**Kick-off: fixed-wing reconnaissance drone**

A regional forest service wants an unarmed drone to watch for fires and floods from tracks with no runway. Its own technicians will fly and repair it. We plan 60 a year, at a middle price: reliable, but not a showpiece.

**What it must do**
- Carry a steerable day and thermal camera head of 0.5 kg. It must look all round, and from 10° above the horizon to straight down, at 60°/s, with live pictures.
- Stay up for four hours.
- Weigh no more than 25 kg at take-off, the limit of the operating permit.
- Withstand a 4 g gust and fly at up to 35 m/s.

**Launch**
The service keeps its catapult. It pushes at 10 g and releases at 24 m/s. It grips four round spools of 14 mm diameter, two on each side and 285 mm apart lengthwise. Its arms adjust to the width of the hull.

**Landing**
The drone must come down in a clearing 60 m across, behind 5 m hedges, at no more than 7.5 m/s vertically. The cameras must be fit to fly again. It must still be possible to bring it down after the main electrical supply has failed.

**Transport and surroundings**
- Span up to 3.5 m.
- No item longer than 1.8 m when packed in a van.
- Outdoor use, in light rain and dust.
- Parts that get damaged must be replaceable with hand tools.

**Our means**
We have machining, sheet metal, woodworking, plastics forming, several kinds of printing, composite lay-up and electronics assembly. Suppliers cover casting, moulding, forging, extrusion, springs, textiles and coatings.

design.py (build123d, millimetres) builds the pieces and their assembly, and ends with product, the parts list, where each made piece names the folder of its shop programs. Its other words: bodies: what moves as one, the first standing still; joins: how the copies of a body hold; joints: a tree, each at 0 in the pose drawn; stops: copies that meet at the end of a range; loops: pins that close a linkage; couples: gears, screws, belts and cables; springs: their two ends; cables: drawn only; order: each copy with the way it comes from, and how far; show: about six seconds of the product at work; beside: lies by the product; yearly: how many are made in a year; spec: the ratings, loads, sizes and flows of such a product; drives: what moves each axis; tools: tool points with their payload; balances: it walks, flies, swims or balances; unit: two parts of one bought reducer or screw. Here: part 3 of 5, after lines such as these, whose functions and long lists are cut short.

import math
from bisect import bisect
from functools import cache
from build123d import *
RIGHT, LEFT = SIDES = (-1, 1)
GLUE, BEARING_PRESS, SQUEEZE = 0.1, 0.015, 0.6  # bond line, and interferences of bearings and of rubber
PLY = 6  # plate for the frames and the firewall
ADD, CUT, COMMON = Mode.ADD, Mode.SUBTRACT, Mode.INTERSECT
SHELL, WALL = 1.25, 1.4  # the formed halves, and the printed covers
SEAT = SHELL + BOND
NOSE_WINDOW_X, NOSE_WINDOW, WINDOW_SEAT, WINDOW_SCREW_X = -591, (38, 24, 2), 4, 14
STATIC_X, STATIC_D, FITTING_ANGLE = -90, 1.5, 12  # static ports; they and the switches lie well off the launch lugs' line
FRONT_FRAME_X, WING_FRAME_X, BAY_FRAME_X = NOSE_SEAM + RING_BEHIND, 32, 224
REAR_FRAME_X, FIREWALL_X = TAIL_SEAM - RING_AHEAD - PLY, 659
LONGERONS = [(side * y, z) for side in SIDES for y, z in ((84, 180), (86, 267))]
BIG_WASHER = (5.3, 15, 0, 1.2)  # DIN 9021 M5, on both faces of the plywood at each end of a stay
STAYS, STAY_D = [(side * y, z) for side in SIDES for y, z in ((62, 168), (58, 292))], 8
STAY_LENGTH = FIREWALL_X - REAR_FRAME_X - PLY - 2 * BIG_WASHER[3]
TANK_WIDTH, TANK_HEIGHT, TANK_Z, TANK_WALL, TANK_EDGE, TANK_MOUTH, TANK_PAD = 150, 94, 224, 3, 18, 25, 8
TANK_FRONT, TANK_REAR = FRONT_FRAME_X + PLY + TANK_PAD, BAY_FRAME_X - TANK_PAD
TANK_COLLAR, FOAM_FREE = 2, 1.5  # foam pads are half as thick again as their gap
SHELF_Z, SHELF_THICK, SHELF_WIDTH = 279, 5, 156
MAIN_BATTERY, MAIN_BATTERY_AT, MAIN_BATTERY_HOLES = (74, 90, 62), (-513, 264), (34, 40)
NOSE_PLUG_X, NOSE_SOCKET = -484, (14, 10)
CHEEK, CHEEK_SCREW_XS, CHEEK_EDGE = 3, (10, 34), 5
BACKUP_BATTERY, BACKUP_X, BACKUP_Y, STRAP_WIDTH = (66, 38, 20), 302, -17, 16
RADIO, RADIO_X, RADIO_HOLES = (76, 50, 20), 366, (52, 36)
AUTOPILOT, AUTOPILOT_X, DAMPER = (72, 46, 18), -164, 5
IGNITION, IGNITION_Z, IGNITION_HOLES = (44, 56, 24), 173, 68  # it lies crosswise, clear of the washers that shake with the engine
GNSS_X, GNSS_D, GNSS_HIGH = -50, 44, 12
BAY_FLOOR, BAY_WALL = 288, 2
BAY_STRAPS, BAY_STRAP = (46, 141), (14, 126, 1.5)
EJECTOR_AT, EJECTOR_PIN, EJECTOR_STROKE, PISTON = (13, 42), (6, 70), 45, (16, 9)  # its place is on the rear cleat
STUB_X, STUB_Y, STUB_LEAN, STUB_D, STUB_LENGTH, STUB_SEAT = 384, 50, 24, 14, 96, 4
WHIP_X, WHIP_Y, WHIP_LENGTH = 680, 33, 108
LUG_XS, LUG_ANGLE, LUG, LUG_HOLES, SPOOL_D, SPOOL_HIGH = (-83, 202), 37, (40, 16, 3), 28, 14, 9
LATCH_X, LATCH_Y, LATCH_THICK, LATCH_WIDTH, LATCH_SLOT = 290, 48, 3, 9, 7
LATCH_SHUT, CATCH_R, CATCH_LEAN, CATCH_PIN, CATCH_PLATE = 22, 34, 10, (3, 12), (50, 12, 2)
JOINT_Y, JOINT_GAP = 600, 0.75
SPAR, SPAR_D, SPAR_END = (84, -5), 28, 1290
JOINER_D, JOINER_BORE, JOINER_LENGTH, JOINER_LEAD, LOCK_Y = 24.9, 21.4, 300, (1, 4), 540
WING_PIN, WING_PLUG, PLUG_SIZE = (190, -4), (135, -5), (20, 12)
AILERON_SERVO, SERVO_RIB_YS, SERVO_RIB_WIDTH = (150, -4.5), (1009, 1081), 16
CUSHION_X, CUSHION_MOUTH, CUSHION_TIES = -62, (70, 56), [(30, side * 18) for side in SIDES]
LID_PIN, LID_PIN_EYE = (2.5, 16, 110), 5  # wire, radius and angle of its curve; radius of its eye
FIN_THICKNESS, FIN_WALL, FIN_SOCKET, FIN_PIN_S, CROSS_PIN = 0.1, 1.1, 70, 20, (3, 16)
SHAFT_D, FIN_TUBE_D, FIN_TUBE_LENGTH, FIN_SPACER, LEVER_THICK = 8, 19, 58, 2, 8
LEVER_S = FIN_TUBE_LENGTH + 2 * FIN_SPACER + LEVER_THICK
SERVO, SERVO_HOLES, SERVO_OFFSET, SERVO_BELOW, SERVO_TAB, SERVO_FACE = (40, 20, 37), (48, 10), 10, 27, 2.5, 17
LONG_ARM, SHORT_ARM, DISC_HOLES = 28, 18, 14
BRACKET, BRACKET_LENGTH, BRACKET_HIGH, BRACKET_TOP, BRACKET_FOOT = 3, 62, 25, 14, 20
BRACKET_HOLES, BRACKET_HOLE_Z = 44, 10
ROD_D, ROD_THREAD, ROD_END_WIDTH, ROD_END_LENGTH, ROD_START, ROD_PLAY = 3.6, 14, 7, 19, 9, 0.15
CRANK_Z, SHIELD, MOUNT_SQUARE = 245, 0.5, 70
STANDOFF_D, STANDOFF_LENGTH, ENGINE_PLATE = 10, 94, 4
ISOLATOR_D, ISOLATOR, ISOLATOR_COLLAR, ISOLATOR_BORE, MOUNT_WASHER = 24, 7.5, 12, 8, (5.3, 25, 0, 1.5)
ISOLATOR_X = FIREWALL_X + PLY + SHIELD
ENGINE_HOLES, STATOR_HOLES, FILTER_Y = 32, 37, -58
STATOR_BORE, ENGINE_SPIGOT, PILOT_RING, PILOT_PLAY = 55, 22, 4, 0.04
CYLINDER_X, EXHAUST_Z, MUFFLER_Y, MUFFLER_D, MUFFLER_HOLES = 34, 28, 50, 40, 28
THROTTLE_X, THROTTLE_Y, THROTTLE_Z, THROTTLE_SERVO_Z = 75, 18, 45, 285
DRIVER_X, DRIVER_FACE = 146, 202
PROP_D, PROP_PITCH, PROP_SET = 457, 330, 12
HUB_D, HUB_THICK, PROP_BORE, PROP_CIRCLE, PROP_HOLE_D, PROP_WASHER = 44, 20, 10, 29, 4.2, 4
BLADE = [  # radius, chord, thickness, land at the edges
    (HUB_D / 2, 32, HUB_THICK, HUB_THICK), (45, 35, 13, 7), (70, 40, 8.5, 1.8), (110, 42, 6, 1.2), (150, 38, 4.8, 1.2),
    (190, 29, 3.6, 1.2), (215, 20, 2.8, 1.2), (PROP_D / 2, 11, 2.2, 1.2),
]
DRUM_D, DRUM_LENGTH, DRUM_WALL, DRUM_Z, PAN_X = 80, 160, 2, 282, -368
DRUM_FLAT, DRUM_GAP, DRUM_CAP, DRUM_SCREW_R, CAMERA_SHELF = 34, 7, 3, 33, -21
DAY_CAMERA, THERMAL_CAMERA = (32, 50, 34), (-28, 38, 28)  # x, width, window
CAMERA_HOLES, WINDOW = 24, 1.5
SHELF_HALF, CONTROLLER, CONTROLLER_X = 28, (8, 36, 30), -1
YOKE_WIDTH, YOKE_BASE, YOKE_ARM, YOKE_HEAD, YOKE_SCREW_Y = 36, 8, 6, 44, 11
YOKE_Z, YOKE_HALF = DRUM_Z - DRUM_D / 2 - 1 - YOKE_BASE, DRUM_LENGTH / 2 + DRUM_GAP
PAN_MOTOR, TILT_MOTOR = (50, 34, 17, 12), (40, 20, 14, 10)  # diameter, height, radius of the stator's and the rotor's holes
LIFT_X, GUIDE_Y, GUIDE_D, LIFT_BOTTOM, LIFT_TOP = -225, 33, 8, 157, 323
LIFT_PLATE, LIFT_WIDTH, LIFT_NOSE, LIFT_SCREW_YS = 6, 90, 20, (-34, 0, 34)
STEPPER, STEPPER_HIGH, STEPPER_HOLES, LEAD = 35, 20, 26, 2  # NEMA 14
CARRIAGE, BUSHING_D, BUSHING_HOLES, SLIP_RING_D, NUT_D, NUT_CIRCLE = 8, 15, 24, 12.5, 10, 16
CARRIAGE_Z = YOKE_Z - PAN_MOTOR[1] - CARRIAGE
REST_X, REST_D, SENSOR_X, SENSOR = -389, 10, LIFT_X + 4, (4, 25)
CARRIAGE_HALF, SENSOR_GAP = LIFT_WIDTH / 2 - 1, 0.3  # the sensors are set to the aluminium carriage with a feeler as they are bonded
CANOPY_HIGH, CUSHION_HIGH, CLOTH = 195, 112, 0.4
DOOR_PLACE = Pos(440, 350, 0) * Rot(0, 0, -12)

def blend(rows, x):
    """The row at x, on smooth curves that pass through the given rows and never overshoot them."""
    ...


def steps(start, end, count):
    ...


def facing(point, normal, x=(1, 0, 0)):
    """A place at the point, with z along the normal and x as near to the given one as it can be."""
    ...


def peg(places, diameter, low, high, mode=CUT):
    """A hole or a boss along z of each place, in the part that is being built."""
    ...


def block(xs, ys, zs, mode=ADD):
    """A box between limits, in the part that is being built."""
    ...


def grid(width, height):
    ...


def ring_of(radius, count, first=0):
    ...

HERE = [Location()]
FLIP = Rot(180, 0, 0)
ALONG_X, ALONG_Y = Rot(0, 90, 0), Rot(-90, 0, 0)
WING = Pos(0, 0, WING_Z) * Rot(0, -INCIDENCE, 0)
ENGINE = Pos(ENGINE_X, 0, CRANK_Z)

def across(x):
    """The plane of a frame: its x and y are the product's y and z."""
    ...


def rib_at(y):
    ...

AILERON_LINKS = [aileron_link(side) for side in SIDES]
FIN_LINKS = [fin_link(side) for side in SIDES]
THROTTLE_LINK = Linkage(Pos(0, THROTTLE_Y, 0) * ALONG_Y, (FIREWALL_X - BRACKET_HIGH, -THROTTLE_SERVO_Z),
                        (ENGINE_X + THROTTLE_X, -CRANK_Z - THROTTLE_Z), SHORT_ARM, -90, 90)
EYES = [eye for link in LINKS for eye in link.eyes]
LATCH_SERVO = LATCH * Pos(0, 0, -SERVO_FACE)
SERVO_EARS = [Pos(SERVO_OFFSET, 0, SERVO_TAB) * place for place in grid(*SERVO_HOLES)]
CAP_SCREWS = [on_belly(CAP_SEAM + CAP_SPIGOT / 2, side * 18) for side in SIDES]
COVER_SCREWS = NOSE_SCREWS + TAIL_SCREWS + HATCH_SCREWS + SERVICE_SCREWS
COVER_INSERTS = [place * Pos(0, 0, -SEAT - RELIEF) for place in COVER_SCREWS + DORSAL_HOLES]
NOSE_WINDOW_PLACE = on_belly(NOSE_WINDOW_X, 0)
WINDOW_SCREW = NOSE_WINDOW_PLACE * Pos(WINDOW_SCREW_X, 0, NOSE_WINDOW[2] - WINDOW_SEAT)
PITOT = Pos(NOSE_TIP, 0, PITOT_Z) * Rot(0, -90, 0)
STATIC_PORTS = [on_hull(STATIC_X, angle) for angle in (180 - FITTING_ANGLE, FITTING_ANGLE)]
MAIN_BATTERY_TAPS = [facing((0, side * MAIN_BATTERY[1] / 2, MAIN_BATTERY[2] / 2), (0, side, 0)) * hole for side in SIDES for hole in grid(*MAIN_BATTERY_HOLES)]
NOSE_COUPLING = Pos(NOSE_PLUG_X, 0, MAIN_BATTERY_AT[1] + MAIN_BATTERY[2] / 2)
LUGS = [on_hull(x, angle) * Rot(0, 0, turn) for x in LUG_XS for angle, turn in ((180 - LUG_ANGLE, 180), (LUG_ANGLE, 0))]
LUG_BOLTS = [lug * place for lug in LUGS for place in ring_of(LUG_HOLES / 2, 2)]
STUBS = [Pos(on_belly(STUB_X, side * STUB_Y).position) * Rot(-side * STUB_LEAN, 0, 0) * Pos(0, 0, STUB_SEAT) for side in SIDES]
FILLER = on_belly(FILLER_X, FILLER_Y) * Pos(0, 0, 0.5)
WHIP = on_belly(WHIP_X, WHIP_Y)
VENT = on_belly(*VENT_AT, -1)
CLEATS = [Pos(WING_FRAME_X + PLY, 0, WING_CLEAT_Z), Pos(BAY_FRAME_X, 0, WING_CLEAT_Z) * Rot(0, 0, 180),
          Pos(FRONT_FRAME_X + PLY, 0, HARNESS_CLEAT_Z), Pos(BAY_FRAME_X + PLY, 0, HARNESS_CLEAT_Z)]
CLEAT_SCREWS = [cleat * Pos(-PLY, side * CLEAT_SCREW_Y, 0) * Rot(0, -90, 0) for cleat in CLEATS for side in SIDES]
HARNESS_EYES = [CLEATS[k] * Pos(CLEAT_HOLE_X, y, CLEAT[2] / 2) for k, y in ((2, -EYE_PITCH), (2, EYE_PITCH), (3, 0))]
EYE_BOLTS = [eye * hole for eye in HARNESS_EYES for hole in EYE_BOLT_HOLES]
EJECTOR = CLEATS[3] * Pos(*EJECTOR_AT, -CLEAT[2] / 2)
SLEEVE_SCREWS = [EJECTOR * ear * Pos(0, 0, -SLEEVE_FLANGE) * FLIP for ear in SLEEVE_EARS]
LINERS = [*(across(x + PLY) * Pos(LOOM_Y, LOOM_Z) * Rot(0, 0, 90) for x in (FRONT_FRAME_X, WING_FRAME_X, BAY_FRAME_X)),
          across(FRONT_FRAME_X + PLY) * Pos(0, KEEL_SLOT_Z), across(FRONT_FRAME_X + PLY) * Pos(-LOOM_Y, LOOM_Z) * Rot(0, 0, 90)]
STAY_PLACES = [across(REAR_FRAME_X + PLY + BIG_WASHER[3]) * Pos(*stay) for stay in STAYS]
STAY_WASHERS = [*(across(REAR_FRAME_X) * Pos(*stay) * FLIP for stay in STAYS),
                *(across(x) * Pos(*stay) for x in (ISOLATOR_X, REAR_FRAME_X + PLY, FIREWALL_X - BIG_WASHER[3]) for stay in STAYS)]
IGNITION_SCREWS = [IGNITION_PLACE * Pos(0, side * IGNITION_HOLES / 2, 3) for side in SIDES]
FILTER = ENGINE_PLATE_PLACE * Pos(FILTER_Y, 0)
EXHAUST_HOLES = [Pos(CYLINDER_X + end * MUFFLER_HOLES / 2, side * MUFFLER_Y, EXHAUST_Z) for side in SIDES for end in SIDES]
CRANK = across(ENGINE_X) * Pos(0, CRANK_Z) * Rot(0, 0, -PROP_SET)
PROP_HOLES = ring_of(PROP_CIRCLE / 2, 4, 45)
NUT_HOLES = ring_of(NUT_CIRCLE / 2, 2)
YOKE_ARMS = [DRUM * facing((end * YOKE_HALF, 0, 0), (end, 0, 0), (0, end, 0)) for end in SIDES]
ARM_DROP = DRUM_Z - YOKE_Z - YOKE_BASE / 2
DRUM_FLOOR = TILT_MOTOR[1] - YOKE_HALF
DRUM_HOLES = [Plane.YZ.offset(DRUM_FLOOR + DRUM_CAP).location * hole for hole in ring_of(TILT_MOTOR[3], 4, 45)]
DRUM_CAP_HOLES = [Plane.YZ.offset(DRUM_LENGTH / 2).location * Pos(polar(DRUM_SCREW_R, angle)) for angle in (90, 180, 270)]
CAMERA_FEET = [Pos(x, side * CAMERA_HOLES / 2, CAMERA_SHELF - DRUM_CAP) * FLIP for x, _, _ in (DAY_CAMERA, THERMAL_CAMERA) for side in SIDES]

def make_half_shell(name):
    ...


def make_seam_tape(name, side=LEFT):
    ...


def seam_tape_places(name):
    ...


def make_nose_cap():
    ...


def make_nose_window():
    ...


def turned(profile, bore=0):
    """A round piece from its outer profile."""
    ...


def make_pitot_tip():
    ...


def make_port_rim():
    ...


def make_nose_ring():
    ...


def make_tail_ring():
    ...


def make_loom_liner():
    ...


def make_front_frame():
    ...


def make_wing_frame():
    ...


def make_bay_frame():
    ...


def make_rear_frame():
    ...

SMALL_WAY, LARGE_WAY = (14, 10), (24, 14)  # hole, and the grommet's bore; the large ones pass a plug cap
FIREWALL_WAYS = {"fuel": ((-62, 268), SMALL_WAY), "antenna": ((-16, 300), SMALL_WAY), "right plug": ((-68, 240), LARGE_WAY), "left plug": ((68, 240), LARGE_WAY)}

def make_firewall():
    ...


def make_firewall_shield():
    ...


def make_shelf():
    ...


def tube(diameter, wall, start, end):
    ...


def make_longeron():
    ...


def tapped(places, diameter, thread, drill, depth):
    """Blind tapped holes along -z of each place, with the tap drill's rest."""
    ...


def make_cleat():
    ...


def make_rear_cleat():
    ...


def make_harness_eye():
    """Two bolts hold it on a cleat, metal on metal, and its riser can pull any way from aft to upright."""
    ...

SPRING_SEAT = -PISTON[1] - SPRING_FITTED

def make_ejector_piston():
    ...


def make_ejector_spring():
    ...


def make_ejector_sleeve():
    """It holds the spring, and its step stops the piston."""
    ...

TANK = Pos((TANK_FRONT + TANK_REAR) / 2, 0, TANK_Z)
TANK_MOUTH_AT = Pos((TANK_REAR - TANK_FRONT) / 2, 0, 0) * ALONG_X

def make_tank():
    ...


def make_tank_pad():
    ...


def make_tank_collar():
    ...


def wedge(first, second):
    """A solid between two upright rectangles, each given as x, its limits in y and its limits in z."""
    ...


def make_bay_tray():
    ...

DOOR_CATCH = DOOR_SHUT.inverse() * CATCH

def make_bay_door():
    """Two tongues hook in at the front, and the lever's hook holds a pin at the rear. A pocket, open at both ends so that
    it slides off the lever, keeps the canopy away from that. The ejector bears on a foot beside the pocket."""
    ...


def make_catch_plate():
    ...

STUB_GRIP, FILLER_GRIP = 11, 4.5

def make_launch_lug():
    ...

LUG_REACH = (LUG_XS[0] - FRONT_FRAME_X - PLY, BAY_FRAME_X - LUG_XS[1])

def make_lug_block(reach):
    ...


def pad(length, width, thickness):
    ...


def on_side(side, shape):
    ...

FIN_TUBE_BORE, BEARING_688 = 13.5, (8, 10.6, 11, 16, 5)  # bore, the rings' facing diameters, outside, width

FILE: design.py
FIN_TUBE_PROFILE = [(FIN_TUBE_D / 2 - 0.3, 0), (FIN_TUBE_D / 2, 0.3), (FIN_TUBE_D / 2, FIN_TUBE_LENGTH - 0.3), (FIN_TUBE_D / 2 - 0.3, FIN_TUBE_LENGTH)]


@cache
def make_fin_tube():
    with BuildPart() as part:
        add(turned(FIN_TUBE_PROFILE, FIN_TUBE_BORE))
        for start in (0, FIN_TUBE_LENGTH - BEARING_688[4]):
            peg(HERE, BEARING_688[3] - BEARING_PRESS, start, start + BEARING_688[4])
    return part.part


SHAFT_ENDS, SHAFT_LEAD = (-LEVER_S - 1, FIN_SOCKET - 1), 0.5
CROSS_HOLE = CROSS_PIN[0] - BEARING_PRESS
SHAFT_HOLES = [Pos(0, SHAFT_D / 2, FIN_PIN_S) * ALONG_Y, Pos(SHAFT_D / 2, 0, LEVER_THICK / 2 - LEVER_S) * ALONG_X]


@cache
def make_fin_shaft():
    with BuildPart() as part:
        peg(HERE, SHAFT_D, *SHAFT_ENDS, ADD)
        chamfer(part.edges().filter_by(GeomType.CIRCLE), SHAFT_LEAD)
        peg(SHAFT_HOLES, CROSS_HOLE, -SHAFT_D - 1, 1)
    return part.part


FIN_SPACER_PROFILE, FIN_SPACER_BORE = [(5.2, 0), (5.2, FIN_SPACER)], SHAFT_D + 0.1


@cache
def make_fin_spacer():
    return turned(FIN_SPACER_PROFILE, FIN_SPACER_BORE)


LEVER_HUB, LEVER_BORE = 16, SHAFT_D + 0.02
LEVER_CROSS = Pos(0, LEVER_HUB / 2, -LEVER_THICK / 2) * ALONG_Y


@cache
def make_fin_lever():
    with BuildPart() as part:
        with BuildSketch():
            with BuildLine():
                half = LEVER_HUB / 2
                Polyline((0, -half), (4, -half), (SHORT_ARM, -4.5))
                ThreePointArc((SHORT_ARM, -4.5), (SHORT_ARM + 4.5, 0), (SHORT_ARM, 4.5))
                Polyline((SHORT_ARM, 4.5), (4, half), (0, half))
                ThreePointArc((0, half), (-half, 0), (0, -half))
            make_face()
        extrude(amount=-LEVER_THICK)
        peg(HERE, LEVER_BORE, -LEVER_THICK, 0)
        peg([Pos(SHORT_ARM, 0)], 3, -LEVER_THICK, 0)
        peg([LEVER_CROSS], CROSS_HOLE, -LEVER_HUB - 1, 1)
    return part.part


# ======== Servo mounts and pushrods ========
BRACKET_RADIUS, SERVO_WINDOW = 3, (SERVO[0] + 0.6, SERVO[1] + 0.6)


@cache
def make_servo_bracket():
    with BuildPart() as part:
        with BuildSketch(Plane.YZ):
            outer, inner = -BRACKET_HIGH, BRACKET - BRACKET_HIGH
            with BuildLine():
                FilletPolyline((BRACKET_TOP, -BRACKET), (outer, -BRACKET), (outer, BRACKET_FOOT - BRACKET), radius=BRACKET_RADIUS + BRACKET)
                FilletPolyline((BRACKET_TOP, 0), (inner, 0), (inner, BRACKET_FOOT - BRACKET), radius=BRACKET_RADIUS)
                Line((BRACKET_TOP, -BRACKET), (BRACKET_TOP, 0))
                Line((outer, BRACKET_FOOT - BRACKET), (inner, BRACKET_FOOT - BRACKET))
            make_face()
        extrude(amount=BRACKET_LENGTH / 2, both=True)
        with BuildSketch():
            Rectangle(*SERVO_WINDOW)
        extrude(amount=-BRACKET, mode=CUT)
        peg(grid(*SERVO_HOLES), 3, -BRACKET, 0)
        peg([Pos(side * BRACKET_HOLES / 2, outer, BRACKET_HOLE_Z) * ALONG_Y for side in SIDES], 4.5, 0, BRACKET)
    return part.part


@cache
def make_pushrod(length):  # M4 rolled on both ends
    with BuildPart() as part:
        peg(HERE, ROD_D, 0, length, ADD)
        for start in (0, length - ROD_THREAD):
            peg(HERE, 4, start, start + ROD_THREAD, ADD)
    return part.part


# ======== Engine mount and propeller ========
STANDOFF_TAP = (5, 13, 4.2, 17)  # thread, its depth, tap drill, its depth


def standoff_profile(diameter, length):
    return [(diameter / 2 - 0.5, 0), (diameter / 2, 0.5), (diameter / 2, length - 0.5), (diameter / 2 - 0.5, length)]


def standoff(diameter, length):
    with BuildPart() as part:
        add(turned(standoff_profile(diameter, length)))
        tapped([FLIP, Pos(0, 0, length)], *STANDOFF_TAP)
    return part.part


@cache
def make_engine_standoff():
    return standoff(STANDOFF_D, STANDOFF_LENGTH)


@cache
def make_tail_stay():  # it ties the firewall to the rear frame
    return standoff(STAY_D, STAY_LENGTH)


def make_stow_rest():  # the stowed carriage lies on it as the canopy opens and on landing
    return standoff(REST_D, LIFT_WIDTH)


ENGINE_HOLE_D = 5.8
PILOT_PROFILE = [((STATOR_BORE - PILOT_PLAY) / 2 - 0.5, -PILOT_RING), ((STATOR_BORE - PILOT_PLAY) / 2, 0.5 - PILOT_RING), ((STATOR_BORE - PILOT_PLAY) / 2, 0)]


def make_pilot_ring():
    """It fits the engine's spigot and the stator's bore, and so keeps the generator's air gap even."""
    with BuildPart() as part:
        add(turned(PILOT_PROFILE, ENGINE_SPIGOT))
        peg(grid(ENGINE_HOLES, ENGINE_HOLES), ENGINE_HOLE_D, -PILOT_RING, 0)
    return part.part


def make_engine_plate():
    with BuildPart() as part:
        with BuildSketch():
            RectangleRounded(MOUNT_SQUARE + 16, MOUNT_SQUARE + 16, 8)
            with Locations((FILTER_Y / 2, 0)):
                SlotCenterToCenter(-FILTER_Y, 18)
            for places, diameter in ((HERE, ENGINE_SPIGOT + 1), (grid(MOUNT_SQUARE, MOUNT_SQUARE), 5.5), (grid(ENGINE_HOLES, ENGINE_HOLES), ENGINE_HOLE_D),
                                     (ring_of(STATOR_HOLES, 4) + [Pos(FILTER_Y, 0)], 4.5)):
                with Locations(places):
                    Circle(diameter / 2, mode=CUT)
        extrude(amount=ENGINE_PLATE)
    return part.part


def blade_point(radius, t, face):
    """A point on the aft (1) or forward (-1) face, t of the chord from the leading edge."""
    chord, thickness, land = blend(BLADE, radius)
    rise = min(PROP_PITCH / (math.tau * radius), 1.2 * (HUB_THICK - thickness) / chord)
    belly = (thickness - land) / 2 * max(4 * t * (1 - t), 0) * (1.2 - 0.4 * t) + land / 2
    return Vector(radius, (0.5 - t) * chord, (t - 0.5) * chord * rise + face * belly)


BLADE_STATIONS = [HUB_D / 2 + (PROP_D - HUB_D) / 2 * t ** 1.3 for t in steps(0, 1, 18)]


def make_propeller():
    sections = []
    for radius in BLADE_STATIONS:
        aft, forward = ([blade_point(radius, t, face) for t in steps(0, 1, 6)] for face in (1, -1))
        faces = [Edge.make_spline(points, parameters=list(range(7))) for points in (aft, forward)]
        sections.append(Wire([faces[0], Edge.make_line(aft[-1], forward[-1]), faces[1], Edge.make_line(forward[0], aft[0])]))
    with BuildPart() as part:
        with BuildSketch():
            Circle(HUB_D / 2 - 1)
            Rectangle(HUB_D, BLADE[0][1])
        extrude(amount=HUB_THICK / 2, both=True)
        with PolarLocations(0, 2):
            add(Solid.make_loft(sections))
        peg(HERE, PROP_BORE + 0.1, -HUB_THICK, HUB_THICK)
        peg(PROP_HOLES, PROP_HOLE_D, -HUB_THICK, HUB_THICK)
    return part.part


PROP_WASHER_BORE = PROP_BORE + 0.2
PROP_WASHER_PROFILE = [(HUB_D / 2 - 2, 0), (HUB_D / 2 - 2, PROP_WASHER - 1), (HUB_D / 2 - 3, PROP_WASHER)]


def make_propeller_washer():
    with BuildPart() as part:
        add(turned(PROP_WASHER_PROFILE, PROP_WASHER_BORE))
        peg(PROP_HOLES, 4.5, 0, PROP_WASHER)
    return part.part


# ======== Camera lift and head ========
LIFT_REACH = FRONT_FRAME_X - LIFT_X
LIFT_END_HOLES = [Pos(LIFT_REACH, y, LIFT_PLATE / 2) * ALONG_X for y in LIFT_SCREW_YS]

LIFT_SIDE_HOLES = [facing((x, side * LIFT_WIDTH / 2, LIFT_PLATE / 2), (0, side, 0)) for side in SIDES for x in CHEEK_SCREW_XS]
M3_TAP = (3, 12, 2.5, 14)  # thread, its depth, tap drill, its depth
COUNTERBORE = (6, 3.2)  # for an M3 cap screw
LIFT_WINDOW = (62, 46, 30, 6)  # x, length, width, corner
GUIDE_HOLES, GUIDE_BORE = ring_of(GUIDE_Y, 2, 90), GUIDE_D + 0.02
GUIDE_TAPS = [facing((0, side * LIFT_WIDTH / 2, LIFT_PLATE / 2), (0, side, 0)) for side in SIDES]
HEAD_ROOM = 7  # for the heads of the lead nut's screws


def counterbored(places, thickness):
    peg(places, 3.4, 0, thickness)
    peg(places, COUNTERBORE[0], thickness - COUNTERBORE[1], thickness)


@cache
def make_lift_bracket():
    with BuildPart() as part:
        with BuildSketch():
            with Locations(((LIFT_REACH - LIFT_NOSE) / 2, 0)):
                Rectangle(LIFT_REACH + LIFT_NOSE, LIFT_WIDTH)
            fillet(vertices().group_by(Axis.X)[0], 10)
            with Locations((LIFT_WINDOW[0], 0)):
                RectangleRounded(*LIFT_WINDOW[1:], mode=CUT)
        extrude(amount=LIFT_PLATE)
        peg(GUIDE_HOLES, GUIDE_BORE, 0, LIFT_PLATE)
        peg(GUIDE_TAPS, 3, GUIDE_Y - LIFT_WIDTH / 2, 0)
        peg(NUT_HOLES, HEAD_ROOM, 0, LIFT_PLATE)
        counterbored(grid(STEPPER_HOLES, STEPPER_HOLES), LIFT_PLATE)
        tapped(LIFT_END_HOLES + LIFT_SIDE_HOLES, *M3_TAP)
    return part.part


CARRIAGE_REACH = PAN_X - LIFT_X
CARRIAGE_WINDOW = (CARRIAGE_REACH / 2 + 2, 78, 26, 12)  # x, length, width, corner
CARRIAGE_TAPS = [guide * hole for guide in GUIDE_HOLES for hole in ring_of(BUSHING_HOLES / 2, 2)]
CARRIAGE_PAN_HOLES = [Pos(CARRIAGE_REACH, 0) * hole for hole in ring_of(PAN_MOTOR[2], 4, 45)]


def make_lift_carriage():
    head, end = CARRIAGE_HALF, PAN_MOTOR[0] / 2
    with BuildPart() as part:
        with BuildSketch():
            with BuildLine():
                FilletPolyline((CARRIAGE_REACH, -end), (-50, -end), (-16, -head), (16, -head), (16, head), (-16, head), (-50, end), (CARRIAGE_REACH, end), radius=8)
                ThreePointArc((CARRIAGE_REACH, end), (CARRIAGE_REACH - end, 0), (CARRIAGE_REACH, -end))
            make_face()
            with Locations((CARRIAGE_WINDOW[0], 0)):
                RectangleRounded(*CARRIAGE_WINDOW[1:], mode=CUT)
        extrude(amount=CARRIAGE)
        for places, diameter in ((GUIDE_HOLES, BUSHING_D + 0.1), (HERE, NUT_D + 0.1), ([Pos(CARRIAGE_REACH, 0)], SLIP_RING_D + 0.1),
                                 (CARRIAGE_TAPS, 3), (CARRIAGE_PAN_HOLES + NUT_HOLES, 3.4)):
            peg(places, diameter, 0, CARRIAGE)
    return part.part


YOKE_END_HOLES = [Pos(end * YOKE_HALF, side * YOKE_SCREW_Y, YOKE_BASE / 2) * Rot(0, end * 90, 0) for end in SIDES for side in SIDES]
YOKE_WINDOWS, YOKE_WINDOW, YOKE_BORE, YOKE_GROOVE = (-44, 44), (50, 18, 6), 10, (6, 4)


def make_yoke_base():
    with BuildPart() as part:
        with BuildSketch():
            Rectangle(2 * YOKE_HALF, YOKE_WIDTH)
            with Locations([(x, 0) for x in YOKE_WINDOWS]):
                RectangleRounded(*YOKE_WINDOW, mode=CUT)
        extrude(amount=YOKE_BASE)
        peg(HERE, YOKE_BORE, 0, YOKE_BASE)
        block((-YOKE_HALF, YOKE_HALF), (-YOKE_GROOVE[0] / 2, YOKE_GROOVE[0] / 2), (YOKE_BASE - YOKE_GROOVE[1], YOKE_BASE), CUT)
        counterbored(ring_of(PAN_MOTOR[3], 4, 45), YOKE_BASE)
        tapped(YOKE_END_HOLES, *M3_TAP)
    return part.part


ARM_FOOT_HOLES = [Pos(side * YOKE_SCREW_Y, -ARM_DROP) for side in SIDES]
ARM_LEAD_HOLE, ARM_LEAD_D = Pos(0, 3 - ARM_DROP), 6
BEARING_6800, BEARING_LIP = (10, 12.9, 13.4, 19, 5), 17


def yoke_arm():
    foot = -ARM_DROP - YOKE_BASE / 2
    with BuildPart() as part:
        with BuildSketch():
            with BuildLine():
                Polyline((-YOKE_HEAD / 2, 0), (-YOKE_WIDTH / 2, foot), (YOKE_WIDTH / 2, foot), (YOKE_HEAD / 2, 0))
                ThreePointArc((YOKE_HEAD / 2, 0), (0, YOKE_HEAD / 2), (-YOKE_HEAD / 2, 0))
            make_face()
        extrude(amount=YOKE_ARM)
        counterbored(ARM_FOOT_HOLES, YOKE_ARM)
    return part.part


def make_motor_arm():
    with BuildPart() as part:
        add(yoke_arm())
        counterbored(ring_of(TILT_MOTOR[2], 4, 45), YOKE_ARM)
    return part.part


def make_bearing_arm():
    with BuildPart() as part:
        add(yoke_arm())
        peg(HERE, BEARING_LIP, 0, YOKE_ARM)
        peg(HERE, BEARING_6800[3] - BEARING_PRESS, YOKE_ARM - BEARING_6800[4], YOKE_ARM)
        peg([ARM_LEAD_HOLE], ARM_LEAD_D, 0, YOKE_ARM)
    return part.part


def drum_section(inset, flat):
    with BuildSketch(Plane.YZ) as sketch:
        Circle(DRUM_D / 2 - inset)
        with Locations((flat + 10, 0)):
            Rectangle(20, DRUM_D, mode=CUT)
    return sketch.sketch


CAMERA_WINDOWS = [Pos(x, DRUM_FLAT - WINDOW, 0) * ALONG_Y for x, _, _ in (DAY_CAMERA, THERMAL_CAMERA)]


def make_camera_drum():
    front, rear = -DRUM_LENGTH / 2, DRUM_LENGTH / 2 - DRUM_CAP
    axis, low, high = [ALONG_X], CAMERA_SHELF - DRUM_CAP, CAMERA_SHELF
    with BuildPart() as rails:  # their grooves carry both edges of the cameras' shelf
        for side in SIDES:
            block((DRUM_FLOOR + 18, rear - 4), (side * (SHELF_HALF - 2.5), side * DRUM_D), (low - 3, high + 3))
        block((front, rear), (-SHELF_HALF - 0.2, SHELF_HALF + 0.2), (low - GLUE, high + GLUE), CUT)
        add(wedge(*((rear - 8 + 4 * lead, (-SHELF_HALF - 0.2, SHELF_HALF + 0.2), (low - GLUE - lead, high + GLUE + lead)) for lead in (0, 1))), mode=CUT)
        extrude(Pos(front, 0, 0) * drum_section(DRUM_WALL / 2, DRUM_FLAT - 1), amount=DRUM_LENGTH, mode=COMMON)
    with BuildPart() as part:
        extrude(Pos(front, 0, 0) * drum_section(0, DRUM_FLAT), amount=rear - front)
        extrude(Pos(front + DRUM_WALL, 0, 0) * drum_section(DRUM_WALL, DRUM_FLAT - 3), amount=DRUM_LENGTH, mode=CUT)
        add(rails.part)
        peg(axis, TILT_MOTOR[0] + 7, front + 1, DRUM_FLOOR + DRUM_CAP, ADD)  # the motor's well
        peg(axis, TILT_MOTOR[0] + 3, front, DRUM_FLOOR)
        peg(DRUM_HOLES, 3.4, -DRUM_CAP, 0)
        peg([hole * Pos(0, 0, -DRUM_CAP) for hole in DRUM_CAP_HOLES], 2 * (DRUM_D / 2 - DRUM_SCREW_R) - 2.5, -12, 0, ADD)
        peg(DRUM_CAP_HOLES, 2.3, -13, 0)
        for window, (_, _, diameter) in zip(CAMERA_WINDOWS, (DAY_CAMERA, THERMAL_CAMERA)):
            peg([window], diameter + 2 * GLUE, 0, WINDOW)
            peg([window], diameter - 4, -3, 0)
    return part.part


AXLE_PILOT, AXLE_BORE = 8, 6


def make_drum_cap():
    rear = DRUM_LENGTH / 2
    with BuildPart() as part:
        extrude(Pos(rear - DRUM_CAP, 0, 0) * drum_section(0, DRUM_FLAT), amount=DRUM_CAP)
        block((THERMAL_CAMERA[0] - THERMAL_CAMERA[1] / 2, rear - DRUM_CAP), (-SHELF_HALF, SHELF_HALF), (CAMERA_SHELF - DRUM_CAP, CAMERA_SHELF))
        with BuildSketch(Plane.XZ):
            Polygon((rear - DRUM_CAP, CAMERA_SHELF), (rear - DRUM_CAP, -7), (rear - 21, CAMERA_SHELF), align=None)
        extrude(amount=2, both=True)
        peg([ALONG_X], 17, rear - AXLE_PILOT, rear, ADD)
        peg([ALONG_X], BEARING_6800[0] + GLUE, rear - AXLE_PILOT, rear)
        peg(DRUM_CAP_HOLES, 3.2, -DRUM_CAP, 0)
        peg(CAMERA_FEET, 3.4, -DRUM_CAP, 0)
    return part.part


AXLE_SHOULDER = DRUM_GAP + YOKE_ARM - BEARING_6800[4]
AXLE_PROFILE = [(4.6, -AXLE_PILOT), (5, 0.4 - AXLE_PILOT), (5, 0), (12, 0), (12, 2), (6.25, 2), (6.25, AXLE_SHOULDER), (5, AXLE_SHOULDER),
                (5, DRUM_GAP + YOKE_ARM + 0.6), (4.6, DRUM_GAP + YOKE_ARM + 1)]


def make_tilt_axle():
    return turned(AXLE_PROFILE, AXLE_BORE)


# ======== Bought pieces ========
def hexagon(across_flats, low, high, mode=ADD):
    corners = [place.position + Vector(0, 0, low) for place in ring_of(across_flats / math.sqrt(3), 6)]
    add(Solid.extrude(Face(Wire.make_polygon(corners)), (0, 0, high - low)), mode=mode)


@cache
def make_cap_screw(d, length):  # ISO 4762
    head, key = {3: (5.5, 2.5), 4: (7, 3), 5: (8.5, 4), 6: (10, 5)}[d]
    with BuildPart() as part:
        peg(HERE, d, -length, 0, ADD)
        peg(HERE, head, 0, d, ADD)
        hexagon(key, 0.45 * d, d, CUT)
    return part.part


@cache
def make_button_screw(d, length):  # ISO 7380
    head, high, key = 1.9 * d, 0.55 * d, {3: 2, 4: 2.5}[d]
    with BuildPart() as part:
        add(turned([(d / 2, -length), (d / 2, 0), (head / 2, 0), (head / 2, 0.15 * high), (0.42 * head, 0.5 * high), (0.22 * head, high)]))
        hexagon(key, 0.35 * high, high, CUT)
    return part.part


@cache
def make_tapping_screw(length):  # 2.9 mm, pan head
    return turned([(0.3, -length), (1.45, 2.3 - length), (1.45, 0), (2.75, 0), (2.75, 1.4), (1.8, 2.4)])


PIVOT_SHOULDER, PIVOT_THREAD = ROD_END_WIDTH + 2 * ROD_PLAY, 4


@cache
def make_pivot_screw():
    with BuildPart() as part:
        add(turned([(1.5, -PIVOT_THREAD), (1.5, 0), (2, 0), (2, PIVOT_SHOULDER), (3.5, PIVOT_SHOULDER), (3.5, PIVOT_SHOULDER + 2.5)]))
        hexagon(2, PIVOT_SHOULDER + 1, PIVOT_SHOULDER + 2.5, CUT)
    return part.part


@cache
def make_nut(d, flats, high, collar=0):  # ISO 4035; with a collar, ISO 10511
    with BuildPart() as part:
        hexagon(flats, 0, high)
        if collar:
            peg(HERE, 0.88 * flats, high, collar, ADD)
        peg(HERE, d, 0, 10)
    return part.part


@cache
def make_set_screw(d, length):  # ISO 4026
    with BuildPart() as part:
        add(turned([(0.35 * d, -length), (d / 2, 0.15 * d - length), (d / 2, 0)]))
        hexagon(d / 2, -2, 0, CUT)
    return part.part


@cache
def make_ring(bore, outside, low, high):
    """Washers, inserts, spacers and bearing rings."""
    return tube(outside, (outside - bore) / 2, low, high)


@cache
def make_pin(diameter, length):
    lead = diameter / 10
    return turned([(diameter / 2 - lead, 0), (diameter / 2, lead), (diameter / 2, length - lead), (diameter / 2 - lead, length)])


@cache
def make_servo():
    length, width, height = SERVO
    with BuildPart() as part:
        with BuildSketch(Plane.XY.offset(-SERVO_BELOW)):
            with Locations((SERVO_OFFSET, 0)):
                RectangleRounded(length, width, 1.5)
        extrude(amount=height)
        block((SERVO_OFFSET - 27, SERVO_OFFSET + 27), (-9, 9), (0, SERVO_TAB))
        peg(HERE, 13, 0, 12, ADD)
        peg(HERE, 6.05, 2, 12)
        peg(SERVO_EARS, 3.4, -SERVO_TAB, 0)
    return part.part


def servo_output(outline, holes):
    with BuildPart() as part:
        peg(HERE, 6, 2.1, SERVO_FACE, ADD)  # 25-tooth spline
        peg(HERE, 10, 12.1, SERVO_FACE, ADD)
        extrude(Pos(0, 0, SERVO_FACE - 3) * outline, amount=3)
        peg(holes, 3, SERVO_FACE - 3, SERVO_FACE)
    return part.part


@cache
def make_servo_arm(length):
    with BuildSketch() as outline:
        SlotCenterPoint((length / 2, 0), (length, 0), 7)
    return servo_output(outline.sketch, [Pos(length, 0)])


def make_servo_disc():
    with BuildSketch() as outline:
        Circle(10)
    return servo_output(outline.sketch, ring_of(DISC_HOLES / 2, 2))


ROD_END_AXIS = Pos(0, 0, ROD_PLAY + ROD_END_WIDTH / 2) * ALONG_X


@cache
def make_rod_end():
    with BuildPart() as part:
        peg(HERE, 9, ROD_PLAY, ROD_PLAY + ROD_END_WIDTH, ADD)
        peg([ROD_END_AXIS], ROD_END_WIDTH - 0.5, 0, ROD_END_LENGTH, ADD)
        peg([ROD_END_AXIS], 4, ROD_START - 2.5, ROD_END_LENGTH)
        peg(HERE, 4.05, 0, 10)
    return part.part


ENGINE_TAPS = [Plane.YZ.location * corner * FLIP for corner in grid(ENGINE_HOLES, ENGINE_HOLES)]
THROTTLE_AXIS = Pos(THROTTLE_X, 0, THROTTLE_Z) * ALONG_Y


def make_engine():
    spigot, reach = (ENGINE_SPIGOT - PILOT_PLAY) / 2, ENGINE_PLATE + PILOT_RING
    with BuildPart() as part:
        with Locations(ALONG_X):
            add(turned([(spigot - 0.5, -reach), (spigot, 0.5 - reach), (spigot, 0), (29, 0), (29, 62), (24, 68), (22, 96), (17, 104),
                        (17, DRIVER_X - 8), (19.5, DRIVER_X - 8), (19.5, DRIVER_X - 0.2)]))
        for side in SIDES:
            cylinder = Pos(CYLINDER_X, 0, 0) * Rot(-side * 90, 0, 0)
            peg([cylinder], 38, 0, 73, ADD)
            peg([cylinder * Pos(0, side * 6, 0)], 14, 70, 78, ADD)  # spark plug, M10 x 1
            for start, size, thickness in [(24, 46, 7), *((y, 50, 1.8) for y in steps(34, 70, 8))]:
                with BuildSketch(Plane(cylinder).offset(start)):
                    RectangleRounded(size, size, 9)
                extrude(amount=thickness)
            block((CYLINDER_X - 20, CYLINDER_X + 20), (side * (MUFFLER_Y - 10), side * (MUFFLER_Y + 10)), (0, EXHAUST_Z))
        block((THROTTLE_X - 16, THROTTLE_X + 16), (-14, 14), (15, THROTTLE_Z + 13))  # carburettor
        peg([Pos(THROTTLE_X, 0, THROTTLE_Z)], 22, 0, 20, ADD)
        peg([Pos(THROTTLE_X, 0, THROTTLE_Z)], 15, 8, 20)
        peg([THROTTLE_AXIS], 5.05, -10, 14)
        peg([ALONG_X], 14.05, -reach, DRIVER_X)
        peg(ENGINE_TAPS, 5, -12, 0)
        peg(EXHAUST_HOLES, 4, -10, 0)
    return part.part


ROTOR_SEAT, ROTOR_LENGTH, ROTOR_FLAT = -16, 32, 4
ROTOR_END = ROTOR_SEAT - ROTOR_LENGTH


def make_crankshaft():
    with BuildPart() as part:
        add(turned([(4, ROTOR_END - 8), (4, ROTOR_END + 1), (5, ROTOR_END + 1), (5, ROTOR_SEAT), (7, ROTOR_SEAT), (7, DRIVER_X), (17, DRIVER_X),
                    (19, DRIVER_X + 10), (19, DRIVER_FACE), (PROP_BORE / 2, DRIVER_FACE), (PROP_BORE / 2, DRIVER_FACE + HUB_THICK + PROP_WASHER + 2)]))
        block((ROTOR_FLAT, 6), (-6, 6), (ROTOR_END + 1, ROTOR_SEAT), CUT)
        peg(PROP_HOLES, 4, DRIVER_FACE - 14, DRIVER_FACE)
    return part.part


def make_throttle_lever():
    with BuildPart() as part:
        peg(HERE, 5, -THROTTLE_Y - 9.9, 0, ADD)
        with BuildSketch():
            SlotCenterPoint((SHORT_ARM / 2, 0), (SHORT_ARM, 0), 8)
        extrude(amount=-3)
        peg([Pos(SHORT_ARM, 0)], 3, -3, 0)
    return part.part


@cache
def make_plug_cap():
    with BuildPart() as part:
        peg(HERE, 17, -4, 12, ADD)
        peg(HERE, 14, -4, 0)
        peg([Pos(0, 0, 6) * Rot(0, -90, 0)], 9, 0, 24, ADD)
    return part.part


PLUG_CAPS = [ENGINE * Pos(CYLINDER_X, side * 78, -6) * Rot(-side * 90, 0, 0) for side in SIDES]


def make_muffler(side):
    radius, z = MUFFLER_D / 2, EXHAUST_Z + MUFFLER_D / 2 + 1
    outlet = facing((90, MUFFLER_Y + 4, z - 8), (0, 30, -52))
    with BuildPart() as part:
        with Locations(Pos(0, MUFFLER_Y, z) * ALONG_X):
            add(turned([(radius - 4, 6), (radius, 10), (radius, 62), (radius + 1, 63), (radius + 1, 66), (radius, 67), (radius, 106), (radius - 6, 114)]))
        block((CYLINDER_X - 20, CYLINDER_X + 20), (MUFFLER_Y - 10, MUFFLER_Y + 10), (EXHAUST_Z, z))
        peg([outlet], 12, 0, 60, ADD)
        peg([outlet], 10, 20, 60)
        peg(EXHAUST_HOLES[2:], 4.5, 0, MUFFLER_D)
        peg(EXHAUST_HOLES[2:], 8, MUFFLER_D - 2, MUFFLER_D + 5)
    return on_side(side, part.part)


def make_generator_stator():
    with BuildPart() as part:
        peg(HERE, 88, -8, 0, ADD)
        peg(HERE, 82, -40, -8, ADD)
        with Locations([place * Rot(0, 0, 30 * k + 15) for k, place in enumerate(ring_of(36.5, 12, 15))]):
            with Locations((0, 0, -30)):
                Box(14, 13, 36)
        peg(HERE, STATOR_BORE, -50, 0)
        peg(ring_of(STATOR_HOLES, 4), 4, -8, 0)
    return part.part


def make_generator_rotor():
    with BuildPart() as part:
        with BuildSketch(Plane.XY.offset(ROTOR_END)):
            Circle(5.01)
            with Locations((ROTOR_FLAT + 5.01, 0)):
                Rectangle(10, 12, mode=CUT)
        seat = extrude(amount=ROTOR_LENGTH, mode=Mode.PRIVATE)
        peg(HERE, 54, ROTOR_END, ROTOR_SEAT, ADD)
        add(seat, mode=CUT)
    return part.part


@cache
def make_isolator():
    """One lies on each side of the firewall, and a bolt runs through both: the rubber is only ever pressed."""
    return turned([(ISOLATOR_COLLAR / 2, -3), (ISOLATOR_COLLAR / 2, 0), (ISOLATOR_D / 2, 0), (ISOLATOR_D / 2, ISOLATOR + SQUEEZE)], ISOLATOR_BORE)


def make_fuel_filter():
    with BuildPart() as part:
        add(turned([(2.5, -44), (2.5, -36), (9, -35), (11, -31), (11, -3), (8, 0)]))
        peg([Pos(0, 0, -12) * ALONG_Y], 5, 0, 19, ADD)
        peg(HERE, 4, -8, 0)
    return part.part


def make_tank_stopper():
    with BuildPart() as part:
        add(turned([(TANK_MOUTH / 2 + SQUEEZE, -10), (TANK_MOUTH / 2 + SQUEEZE, 0), (15.5, 0), (15.5, 3)]))
        peg(ring_of(7, 3, 60), 4, 0, 22, ADD)
    return part.part


def make_filler_valve():
    return turned([(2.5, -24), (2.5, -16), (6, -16), (6, 0), (12, 0), (12, 2), (10.5, 3.5)])


@cache
def make_stub_antenna():
    radius = STUB_D / 2
    return turned([(3, -STUB_GRIP - 6), (3, 0), (radius, 0), (radius, STUB_LENGTH - 3), (radius - 2.5, STUB_LENGTH)])


def make_whip_antenna():
    return turned([(3, -7), (3, 0), (5, 0), (5, 5), (3, 8), (3, 48), (3.6, 49), (3.6, 58), (3, 59), (3, WHIP_LENGTH - 1), (2, WHIP_LENGTH)])


def make_vent_valve():
    return turned([(1.75, -24), (1.75, -16), (4, -16), (4, 0), (7, 0), (7, 1.5), (6, 2.5)])


def make_charge_socket():
    return turned([(3, -16), (3, -10), (5.5, -10), (5.5, -SHELL - 0.3), (4, -SHELL - 0.3), (4, 9)])


@cache
def make_switch():
    with BuildPart() as part:
        block((-6.5, 6.5), (-4, 4), (-12, -SHELL - 0.25))
        block((-5, 5), (-0.4, 0.4), (-16, -12))
        peg(HERE, 6, -3, 5, ADD)
        peg(HERE, 3, 5, 14.7, ADD)
    return part.part


def make_bung():
    return turned([(5.9, -4), (5.9, 0.1), (9, 0.1), (8, 1.6)])


def make_grommet(hole, length, bore):
    radius = (hole + SQUEEZE) / 2
    return turned([(radius, -length), (radius, 0), (radius + 2, 0), (radius + 2, WINDOW)], bore)


def make_box(size, holes=(), hole_depth=6):
    """A cased unit standing on z = 0, with M3 holes in its underside."""
    with BuildPart() as part:
        with BuildSketch():
            RectangleRounded(*size[:2], 3)
        extrude(amount=size[2])
        chamfer(part.edges().group_by(Axis.Z)[-1], 1)
        if holes:
            peg(holes, 3, 0, hole_depth)
    return part.part


def make_main_battery():
    with BuildPart() as part:
        add(make_box(MAIN_BATTERY))
        peg(MAIN_BATTERY_TAPS, 3, -6, 0)
    return part.part


def make_socket(diameter, height, flange=0):
    """The fixed half of a round connector, with its mouth at z = 0."""
    with BuildPart() as part:
        peg(HERE, diameter, 0, height, ADD)
        if flange:
            peg(HERE, diameter + 6, flange, flange + 1.5, ADD)
        peg(HERE, 8.1, 0, 7)
    return part.part


def make_nose_plug():
    return turned([(3.5, -6.5), (4.05, -6), (4.05, 0), (6, 0), (6, 14)])


def make_root_plug():
    return turned([(6.9, -12), (6.9, -3.4), (10, -3.4), (10, -1.9), (6.9, -1.9), (6.9, -0.1), (4, -0.1), (4, 4), (2.5, 6)])


LEAD_PLUG = (20, 10, 8)


@cache
def make_lead_plug():
    return make_box(LEAD_PLUG)


@cache
def make_static_port():
    return turned([(2, -12), (2, -SEAT - 2), (5, -SEAT - 2), (5, -SEAT)], STATIC_D)


def make_lid_pin():
    """A curved closing pin, as on parachute packs: it turns toward the pull, from whichever side that comes."""
    diameter, radius, angle = LID_PIN
    with BuildPart() as part:
        with BuildSketch(Plane.XZ):
            with Locations((radius, 0)):
                Circle(diameter / 2)
        revolve(axis=Axis.Z, revolution_arc=angle)
        with Locations((radius, -LID_PIN_EYE)):
            Torus(LID_PIN_EYE, diameter / 2 - 0.05)
    return part.part


def make_ignition_unit():
    with BuildPart() as part:
        add(make_box(IGNITION))
        with BuildSketch():
            SlotCenterToCenter(IGNITION_HOLES, 12, rotation=90)
        extrude(amount=3)
        peg(ring_of(IGNITION_HOLES / 2, 2, 90), 4.5, 0, 3)
    return part.part


def make_battery_strap():
    width, height = BACKUP_BATTERY[1], BACKUP_BATTERY[2] + SHELF_THICK
    with BuildPart() as part:
        with BuildSketch(Plane.YZ):
            RectangleRounded(width + 3, height + 3, 1.5)
            Rectangle(width, height, mode=CUT)
        extrude(amount=STRAP_WIDTH / 2, both=True)
    return part.part


@cache
def make_wing_plug():
    with BuildPart() as part:
        block(*((-size / 2, size / 2) for size in PLUG_SIZE), (0, 16))
    return part.part


def make_camera(camera):
    _, width, window = camera
    with BuildPart() as part:
        block((-width / 2, width / 2), (-25, 20), (CAMERA_SHELF, -CAMERA_SHELF))
        peg([ALONG_Y], window - 2, 20, DRUM_FLAT - 4, ADD)
        peg([Pos(0, side * CAMERA_HOLES / 2, CAMERA_SHELF) for side in SIDES], 3, 0, 7)
    return part.part


def make_window(camera):
    return turned([(camera[2] / 2, 0), (camera[2] / 2, WINDOW)])


def make_satellite_antenna():
    return turned([(GNSS_D / 2, 0), (GNSS_D / 2, GNSS_HIGH - 3), (GNSS_D / 2 - 3, GNSS_HIGH)])


@cache
def make_bay_strap():
    return pad(*BAY_STRAP)


def make_nose_camera():
    return turned([(7, -26), (7, -5), (5, -4.2)])


def make_motor_stator(motor, bore):
    diameter, height, holes, _ = motor
    with BuildPart() as part:
        peg(HERE, diameter, 0, height - 9, ADD)
        peg(HERE, bore + 6.05, 0, height)
        peg(ring_of(holes, 4, 45), 3, 0, 6)
    return part.part


def make_motor_rotor(motor, bore):
    diameter, height, _, holes = motor
    with BuildPart() as part:
        peg(HERE, diameter, height - 8.8, height, ADD)
        peg(HERE, bore + 6, 1, height, ADD)
        peg(HERE, bore + 0.05, 0, height)
        peg(ring_of(holes, 4, 45), 3, height - 7, height)
    return part.part


def make_slip_ring():
    with BuildPart() as part:
        add(turned([(SLIP_RING_D / 2, -24), (SLIP_RING_D / 2, -CARRIAGE - 1.5), (10, -CARRIAGE - 1.5), (10, -CARRIAGE), (SLIP_RING_D / 2, -CARRIAGE),
                    (SLIP_RING_D / 2, 0)]))
        peg(HERE, 8.05, -18, 0)
    return part.part


def make_stepper():
    with BuildPart() as part:
        with BuildSketch():
            Rectangle(STEPPER, STEPPER)
            chamfer(vertices(), 2)
        extrude(amount=STEPPER_HIGH)
        peg(HERE, 6.05, 3, STEPPER_HIGH)
        peg(grid(STEPPER_HOLES, STEPPER_HOLES), 3, 0, 5)
    return part.part


def make_lift_nut():
    with BuildPart() as part:
        add(turned([(11, -3.5), (11, 0), (NUT_D / 2, 0), (NUT_D / 2, CARRIAGE)], 6.05))
        peg(NUT_HOLES, 3, -3.5, 0)
    return part.part


@cache
def make_guide_bushing():
    with BuildPart() as part:
        peg(HERE, BUSHING_D, LIFT_BOTTOM + LIFT_PLATE + 1 - CARRIAGE_Z, CARRIAGE, ADD)
        with BuildSketch():
            SlotOverall(BUSHING_HOLES + 8, BUSHING_D + 4)
        extrude(amount=-5)
        peg(ring_of(BUSHING_HOLES / 2, 2), 3.4, -5, 0)
        peg(HERE, GUIDE_D + 0.04, -40, 10)
    return part.part


def cloth_point(edges, high, u, v):
    """A point of a cloth that lies in folds between two edges."""
    x0, y0, x1, y1 = blend([(k, *near, *far) for k, (near, far) in enumerate(edges)], u * (len(edges) - 1))
    widest = max(math.dist(*pair) for pair in edges)
    across_it = v + 0.025 * math.sin(31 * u + 4 * v) * (2 * v - 1) ** 2
    heap = (16 * u * (1 - u) * v * (1 - v)) ** 0.55 * (math.hypot(x1 - x0, y1 - y0) / widest) ** 0.5
    folds = 0.26 * abs(math.sin(15 * u - 8 * v + 1.5 * math.sin(7 * v))) + 0.18 * abs(math.sin(11 * v + 6 * u + math.sin(12 * u)))
    return Vector(x0 + (x1 - x0) * across_it, y0 + (y1 - y0) * across_it, high * heap * (1 - folds))


def make_cloth(edges, high, count):
    """A collapsed cloth. Its folds are creased flats."""
    rows = [[cloth_point(edges, high, u, v) for v in steps(0, 1, count * 2 // 3)] for u in steps(0, 1, count)]
    flats, up = [], Vector(0, 0, CLOTH)
    for row, after in zip(rows, rows[1:]):
        for a, b, c, d in zip(row, after, after[1:], row[1:]):
            flats += [(a, b, c), (a, c, d)] if a.Z + c.Z > b.Z + d.Z else [(a, b, d), (b, c, d)]
    hem = [row[0] for row in rows] + rows[-1][1:-1] + [row[-1] for row in rows[::-1]] + rows[0][-2:0:-1]
    faces = [*(flat[::-1] for flat in flats), *([corner + up for corner in flat] for flat in flats),
             *((hem[k - 1], hem[k], hem[k] + up, hem[k - 1] + up) for k in range(len(hem)))]
    with BuildPart() as part:
        add(Solid(Shell([Face(Wire.make_polygon(corners)) for corners in faces])), clean=False)
    return part.part


def on_ground(x, y, turn, piece):
    return Pos(x, y, -(turn * piece).bounding_box().min.Z) * turn * piece


ROD_LINKS = {"Aileron": AILERON_LINKS, "Tail": FIN_LINKS, "Throttle": [THROTTLE_LINK]}
SPAR_AXIS = Pos(*SPAR)
JOINT_RIB_YS = [side * (JOINT_Y + end * PLY / 2) for end in SIDES for side in SIDES]
BAY_STRAPS_AT = [Pos(x, 0, BAY_FLOOR + BAY_WALL) for x in BAY_STRAPS]
LID_TURN = Rot(0, -15, 0) * Pos(-CUSHION_X, 0, 0)
LEAD_PLUGS = [*(WING * Pos(175, side * (SERVO_RIB_YS[0] + (SERVO_RIB_WIDTH + LEAD_PLUG[0]) / 2), -8) * Rot(0, 0, side * 90) for side in SIDES),
              facing((REAR_FRAME_X, 84, 222), (-1, 0, 0), (0, 0, 1))]
LOCATING_PINS = [rib_at(side * JOINT_Y) * Pos(*WING_PIN) * Rot(0, 90 - side * 90, 0) for side in SIDES]
RADIO_PLACE = Pos(RADIO_X, 0, SHELF_Z) * FLIP
AUTOPILOT_PLACE = Pos(AUTOPILOT_X, 0, LIFT_BOTTOM + LIFT_PLATE)
IGNITION_NUTS = [screw * Pos(0, 0, -3 - PLY - SHIELD) * FLIP for screw in IGNITION_SCREWS]
LUG_SCREWS = [bolt * Pos(0, 0, LUG[2]) for bolt in LUG_BOLTS]
LUG_NUTS = [bolt * Pos(0, 0, -10) * FLIP for bolt in LUG_BOLTS]
ANTENNA_NUTS = [*(stub * Pos(0, 0, -STUB_GRIP) * FLIP for stub in STUBS), WHIP * Pos(0, 0, -SHELL - 0.4) * FLIP]
FILLER_NUT = FILLER * Pos(0, 0, -FILLER_GRIP) * FLIP
ROTOR_NUT = CRANK * Pos(0, 0, ROTOR_END) * FLIP
FILTER_SCREW = FILTER * Pos(0, 0, ENGINE_PLATE)
IDLE_BEARING = YOKE_ARMS[1] * Pos(0, 0, YOKE_ARM - BEARING_6800[4])
JAM_NUTS = [eye * ROD_END_AXIS * Pos(0, 0, ROD_END_LENGTH) * Rot(0, 0, 90) for eye in EYES]
LEAD_BUSH = YOKE_ARMS[1] * ARM_LEAD_HOLE * Pos(0, 0, YOKE_ARM)
VENT_NUT = VENT * Pos(0, 0, -WALL - 0.02) * FLIP
STAY_SCREWS = [washer * Pos(0, 0, BIG_WASHER[3]) for washer in STAY_WASHERS[:8]]
FIREWALL_GROMMETS = [across(ISOLATOR_X) * Pos(*centre) for centre, _ in FIREWALL_WAYS.values()]
JOINERS = [rib_at(side * LOCK_Y) * SPAR_AXIS * Rot(0, 90 + side * 90, 0) for side in SIDES]
PAN_BORE, TILT_BORE = 8, 6
LEAD_SCREW_LENGTH = LIFT_TOP - LIFT_BOTTOM - 2 * LIFT_PLATE - 4

if __name__ == "__main__":
    assembly = Compound(children=[
        make_nose_cap(),  # Nose cap-1
        make_half_shell("upper nose"),  # Upper nose shell-1
        make_half_shell("lower nose"),  # Lower nose shell-1
        make_half_shell("upper main"),  # Upper main shell-1
        make_half_shell("lower main"),  # Lower main shell-1
        make_half_shell("upper tail"),  # Upper tail shell-1
        make_half_shell("lower tail"),  # Lower tail shell-1
        make_seam_tape("nose", RIGHT),  # Right nose tape-1
        make_seam_tape("nose", LEFT),  # Left nose tape-1
        make_seam_tape("rear", RIGHT),  # Right rear tape-1
        make_seam_tape("rear", LEFT),  # Left rear tape-1
        make_seam_tape("tail", RIGHT),  # Right tail tape-1
        make_seam_tape("tail", LEFT),  # Left tail tape-1
        *[place * make_seam_tape("front") for place in seam_tape_places("front")],  # Front tape
        *[place * make_seam_tape("middle") for place in seam_tape_places("middle")],  # Middle tape
        make_port_rim(),  # Port rim-1
        make_nose_ring(),  # Nose ring-1
        make_tail_ring(),  # Tail ring-1
        NOSE_WINDOW_PLACE * Pos(0, 0, -WINDOW_SEAT) * make_nose_window(),  # Nose window-1
        WINDOW_SCREW * make_tapping_screw(9.5),  # Window screw-1
        NOSE_WINDOW_PLACE * make_nose_camera(),  # Nose camera-1
        PITOT * make_pitot_tip(),  # Pitot tip-1
        *[place * make_static_port() for place in STATIC_PORTS],  # Static port
        NOSE_COUPLING * Pos(0, 0, NOSE_SOCKET[1]) * FLIP * make_socket(*NOSE_SOCKET),  # Nose socket-1
        NOSE_COUPLING * Pos(0, 0, NOSE_SOCKET[1]) * make_nose_plug(),  # Nose plug-1
        *[place * make_tapping_screw(9.5) for place in CAP_SCREWS],  # Cap screw
        *[place * make_button_screw(3, 8) for place in COVER_SCREWS],  # Cover screw
        *[place * make_ring(3, 4, -4, 0) for place in COVER_INSERTS],  # Insert

        across(FRONT_FRAME_X) * make_front_frame(),  # Front frame-1
        across(WING_FRAME_X) * make_wing_frame(),  # Wing frame-1
        across(BAY_FRAME_X) * make_bay_frame(),  # Bay frame-1
        across(REAR_FRAME_X) * make_rear_frame(),  # Rear frame-1
        across(FIREWALL_X) * make_firewall(),  # Firewall-1
        across(FIREWALL_X + PLY) * make_firewall_shield(),  # Firewall shield-1
        Pos(0, 0, SHELF_Z) * make_shelf(),  # Shelf-1
        *[Pos(FRONT_FRAME_X, y, z) * ALONG_X * make_longeron() for y, z in LONGERONS],  # Longeron
        *[place * make_cleat() for place in CLEATS[:3]],  # Cleat
        CLEATS[3] * make_rear_cleat(),  # Rear cleat-1
        *[place * make_cap_screw(5, 16) for place in CLEAT_SCREWS],  # Cleat screw
        TANK * make_tank(),  # Fuel tank-1
        TANK * TANK_MOUTH_AT * make_tank_stopper(),  # Tank stopper-1
        *[across(x) * Pos(0, TANK_Z) * make_tank_pad() for x in (TANK_FRONT - TANK_PAD, BAY_FRAME_X - TANK_PAD * FOAM_FREE)],  # Tank pad
        across(WING_FRAME_X) * Pos(0, TANK_Z) * make_tank_collar(),  # Tank collar-1
        *[place * make_loom_liner() for place in LINERS],  # Loom liner
        *[place * make_grommet(SMALL_WAY[0], PLY + SHIELD, SMALL_WAY[1]) for place in FIREWALL_GROMMETS[:2]],  # Firewall grommet
        *[place * make_grommet(LARGE_WAY[0], PLY + SHIELD, LARGE_WAY[1]) for place in FIREWALL_GROMMETS[2:]],  # Split grommet
        *[place * make_tail_stay() for place in STAY_PLACES],  # Tail stay
        *[place * make_ring(*BIG_WASHER) for place in STAY_WASHERS],  # Stay washer
        *[place * make_cap_screw(5, 20) for place in STAY_SCREWS],  # Stay screw
        *[place * make_launch_lug() for place in LUGS],  # Launch lug
        *[place * make_lug_block(LUG_REACH[0]) for place in LUGS[:2]],  # Front lug block
        *[place * make_lug_block(LUG_REACH[1]) for place in LUGS[2:]],  # Rear lug block
        *[place * make_button_screw(4, 20) for place in LUG_SCREWS],  # Lug screw
        *[place * make_nut(4, 7, 3.2, 5) for place in LUG_NUTS],  # Lug nut

        make_bay_tray(),  # Bay tray-1
        *[place * make_bay_strap() for place in BAY_STRAPS_AT],  # Bay strap
        *[place * make_harness_eye() for place in HARNESS_EYES],  # Harness eye
        *[place * make_cap_screw(6, 30) for place in EYE_BOLTS],  # Harness bolt
        EJECTOR * Pos(0, 0, -PISTON[1]) * make_pin(*EJECTOR_PIN),  # Ejector pin-1
        EJECTOR * make_ejector_piston(),  # Ejector piston-1
        EJECTOR * Pos(0, 0, SPRING_SEAT) * make_ejector_spring(),  # Ejector spring-1
        EJECTOR * make_ejector_sleeve(),  # Ejector sleeve-1
        *[place * make_cap_screw(3, 12) for place in SLEEVE_SCREWS],  # Sleeve screw
        DOOR_PLACE * make_bay_door(),  # Bay door-1
        *[DOOR_PLACE * DOOR_CATCH * Pos(0, 0, z) * make_catch_plate() for z in (-LATCH_SLOT / 2 - CATCH_PLATE[2], LATCH_SLOT / 2)],  # Catch plate
        DOOR_PLACE * DOOR_CATCH * Pos(0, 0, -CATCH_PIN[1] / 2) * make_pin(*CATCH_PIN),  # Catch pin-1
        LATCH_SERVO * make_servo_disc(),  # Servo disc-1
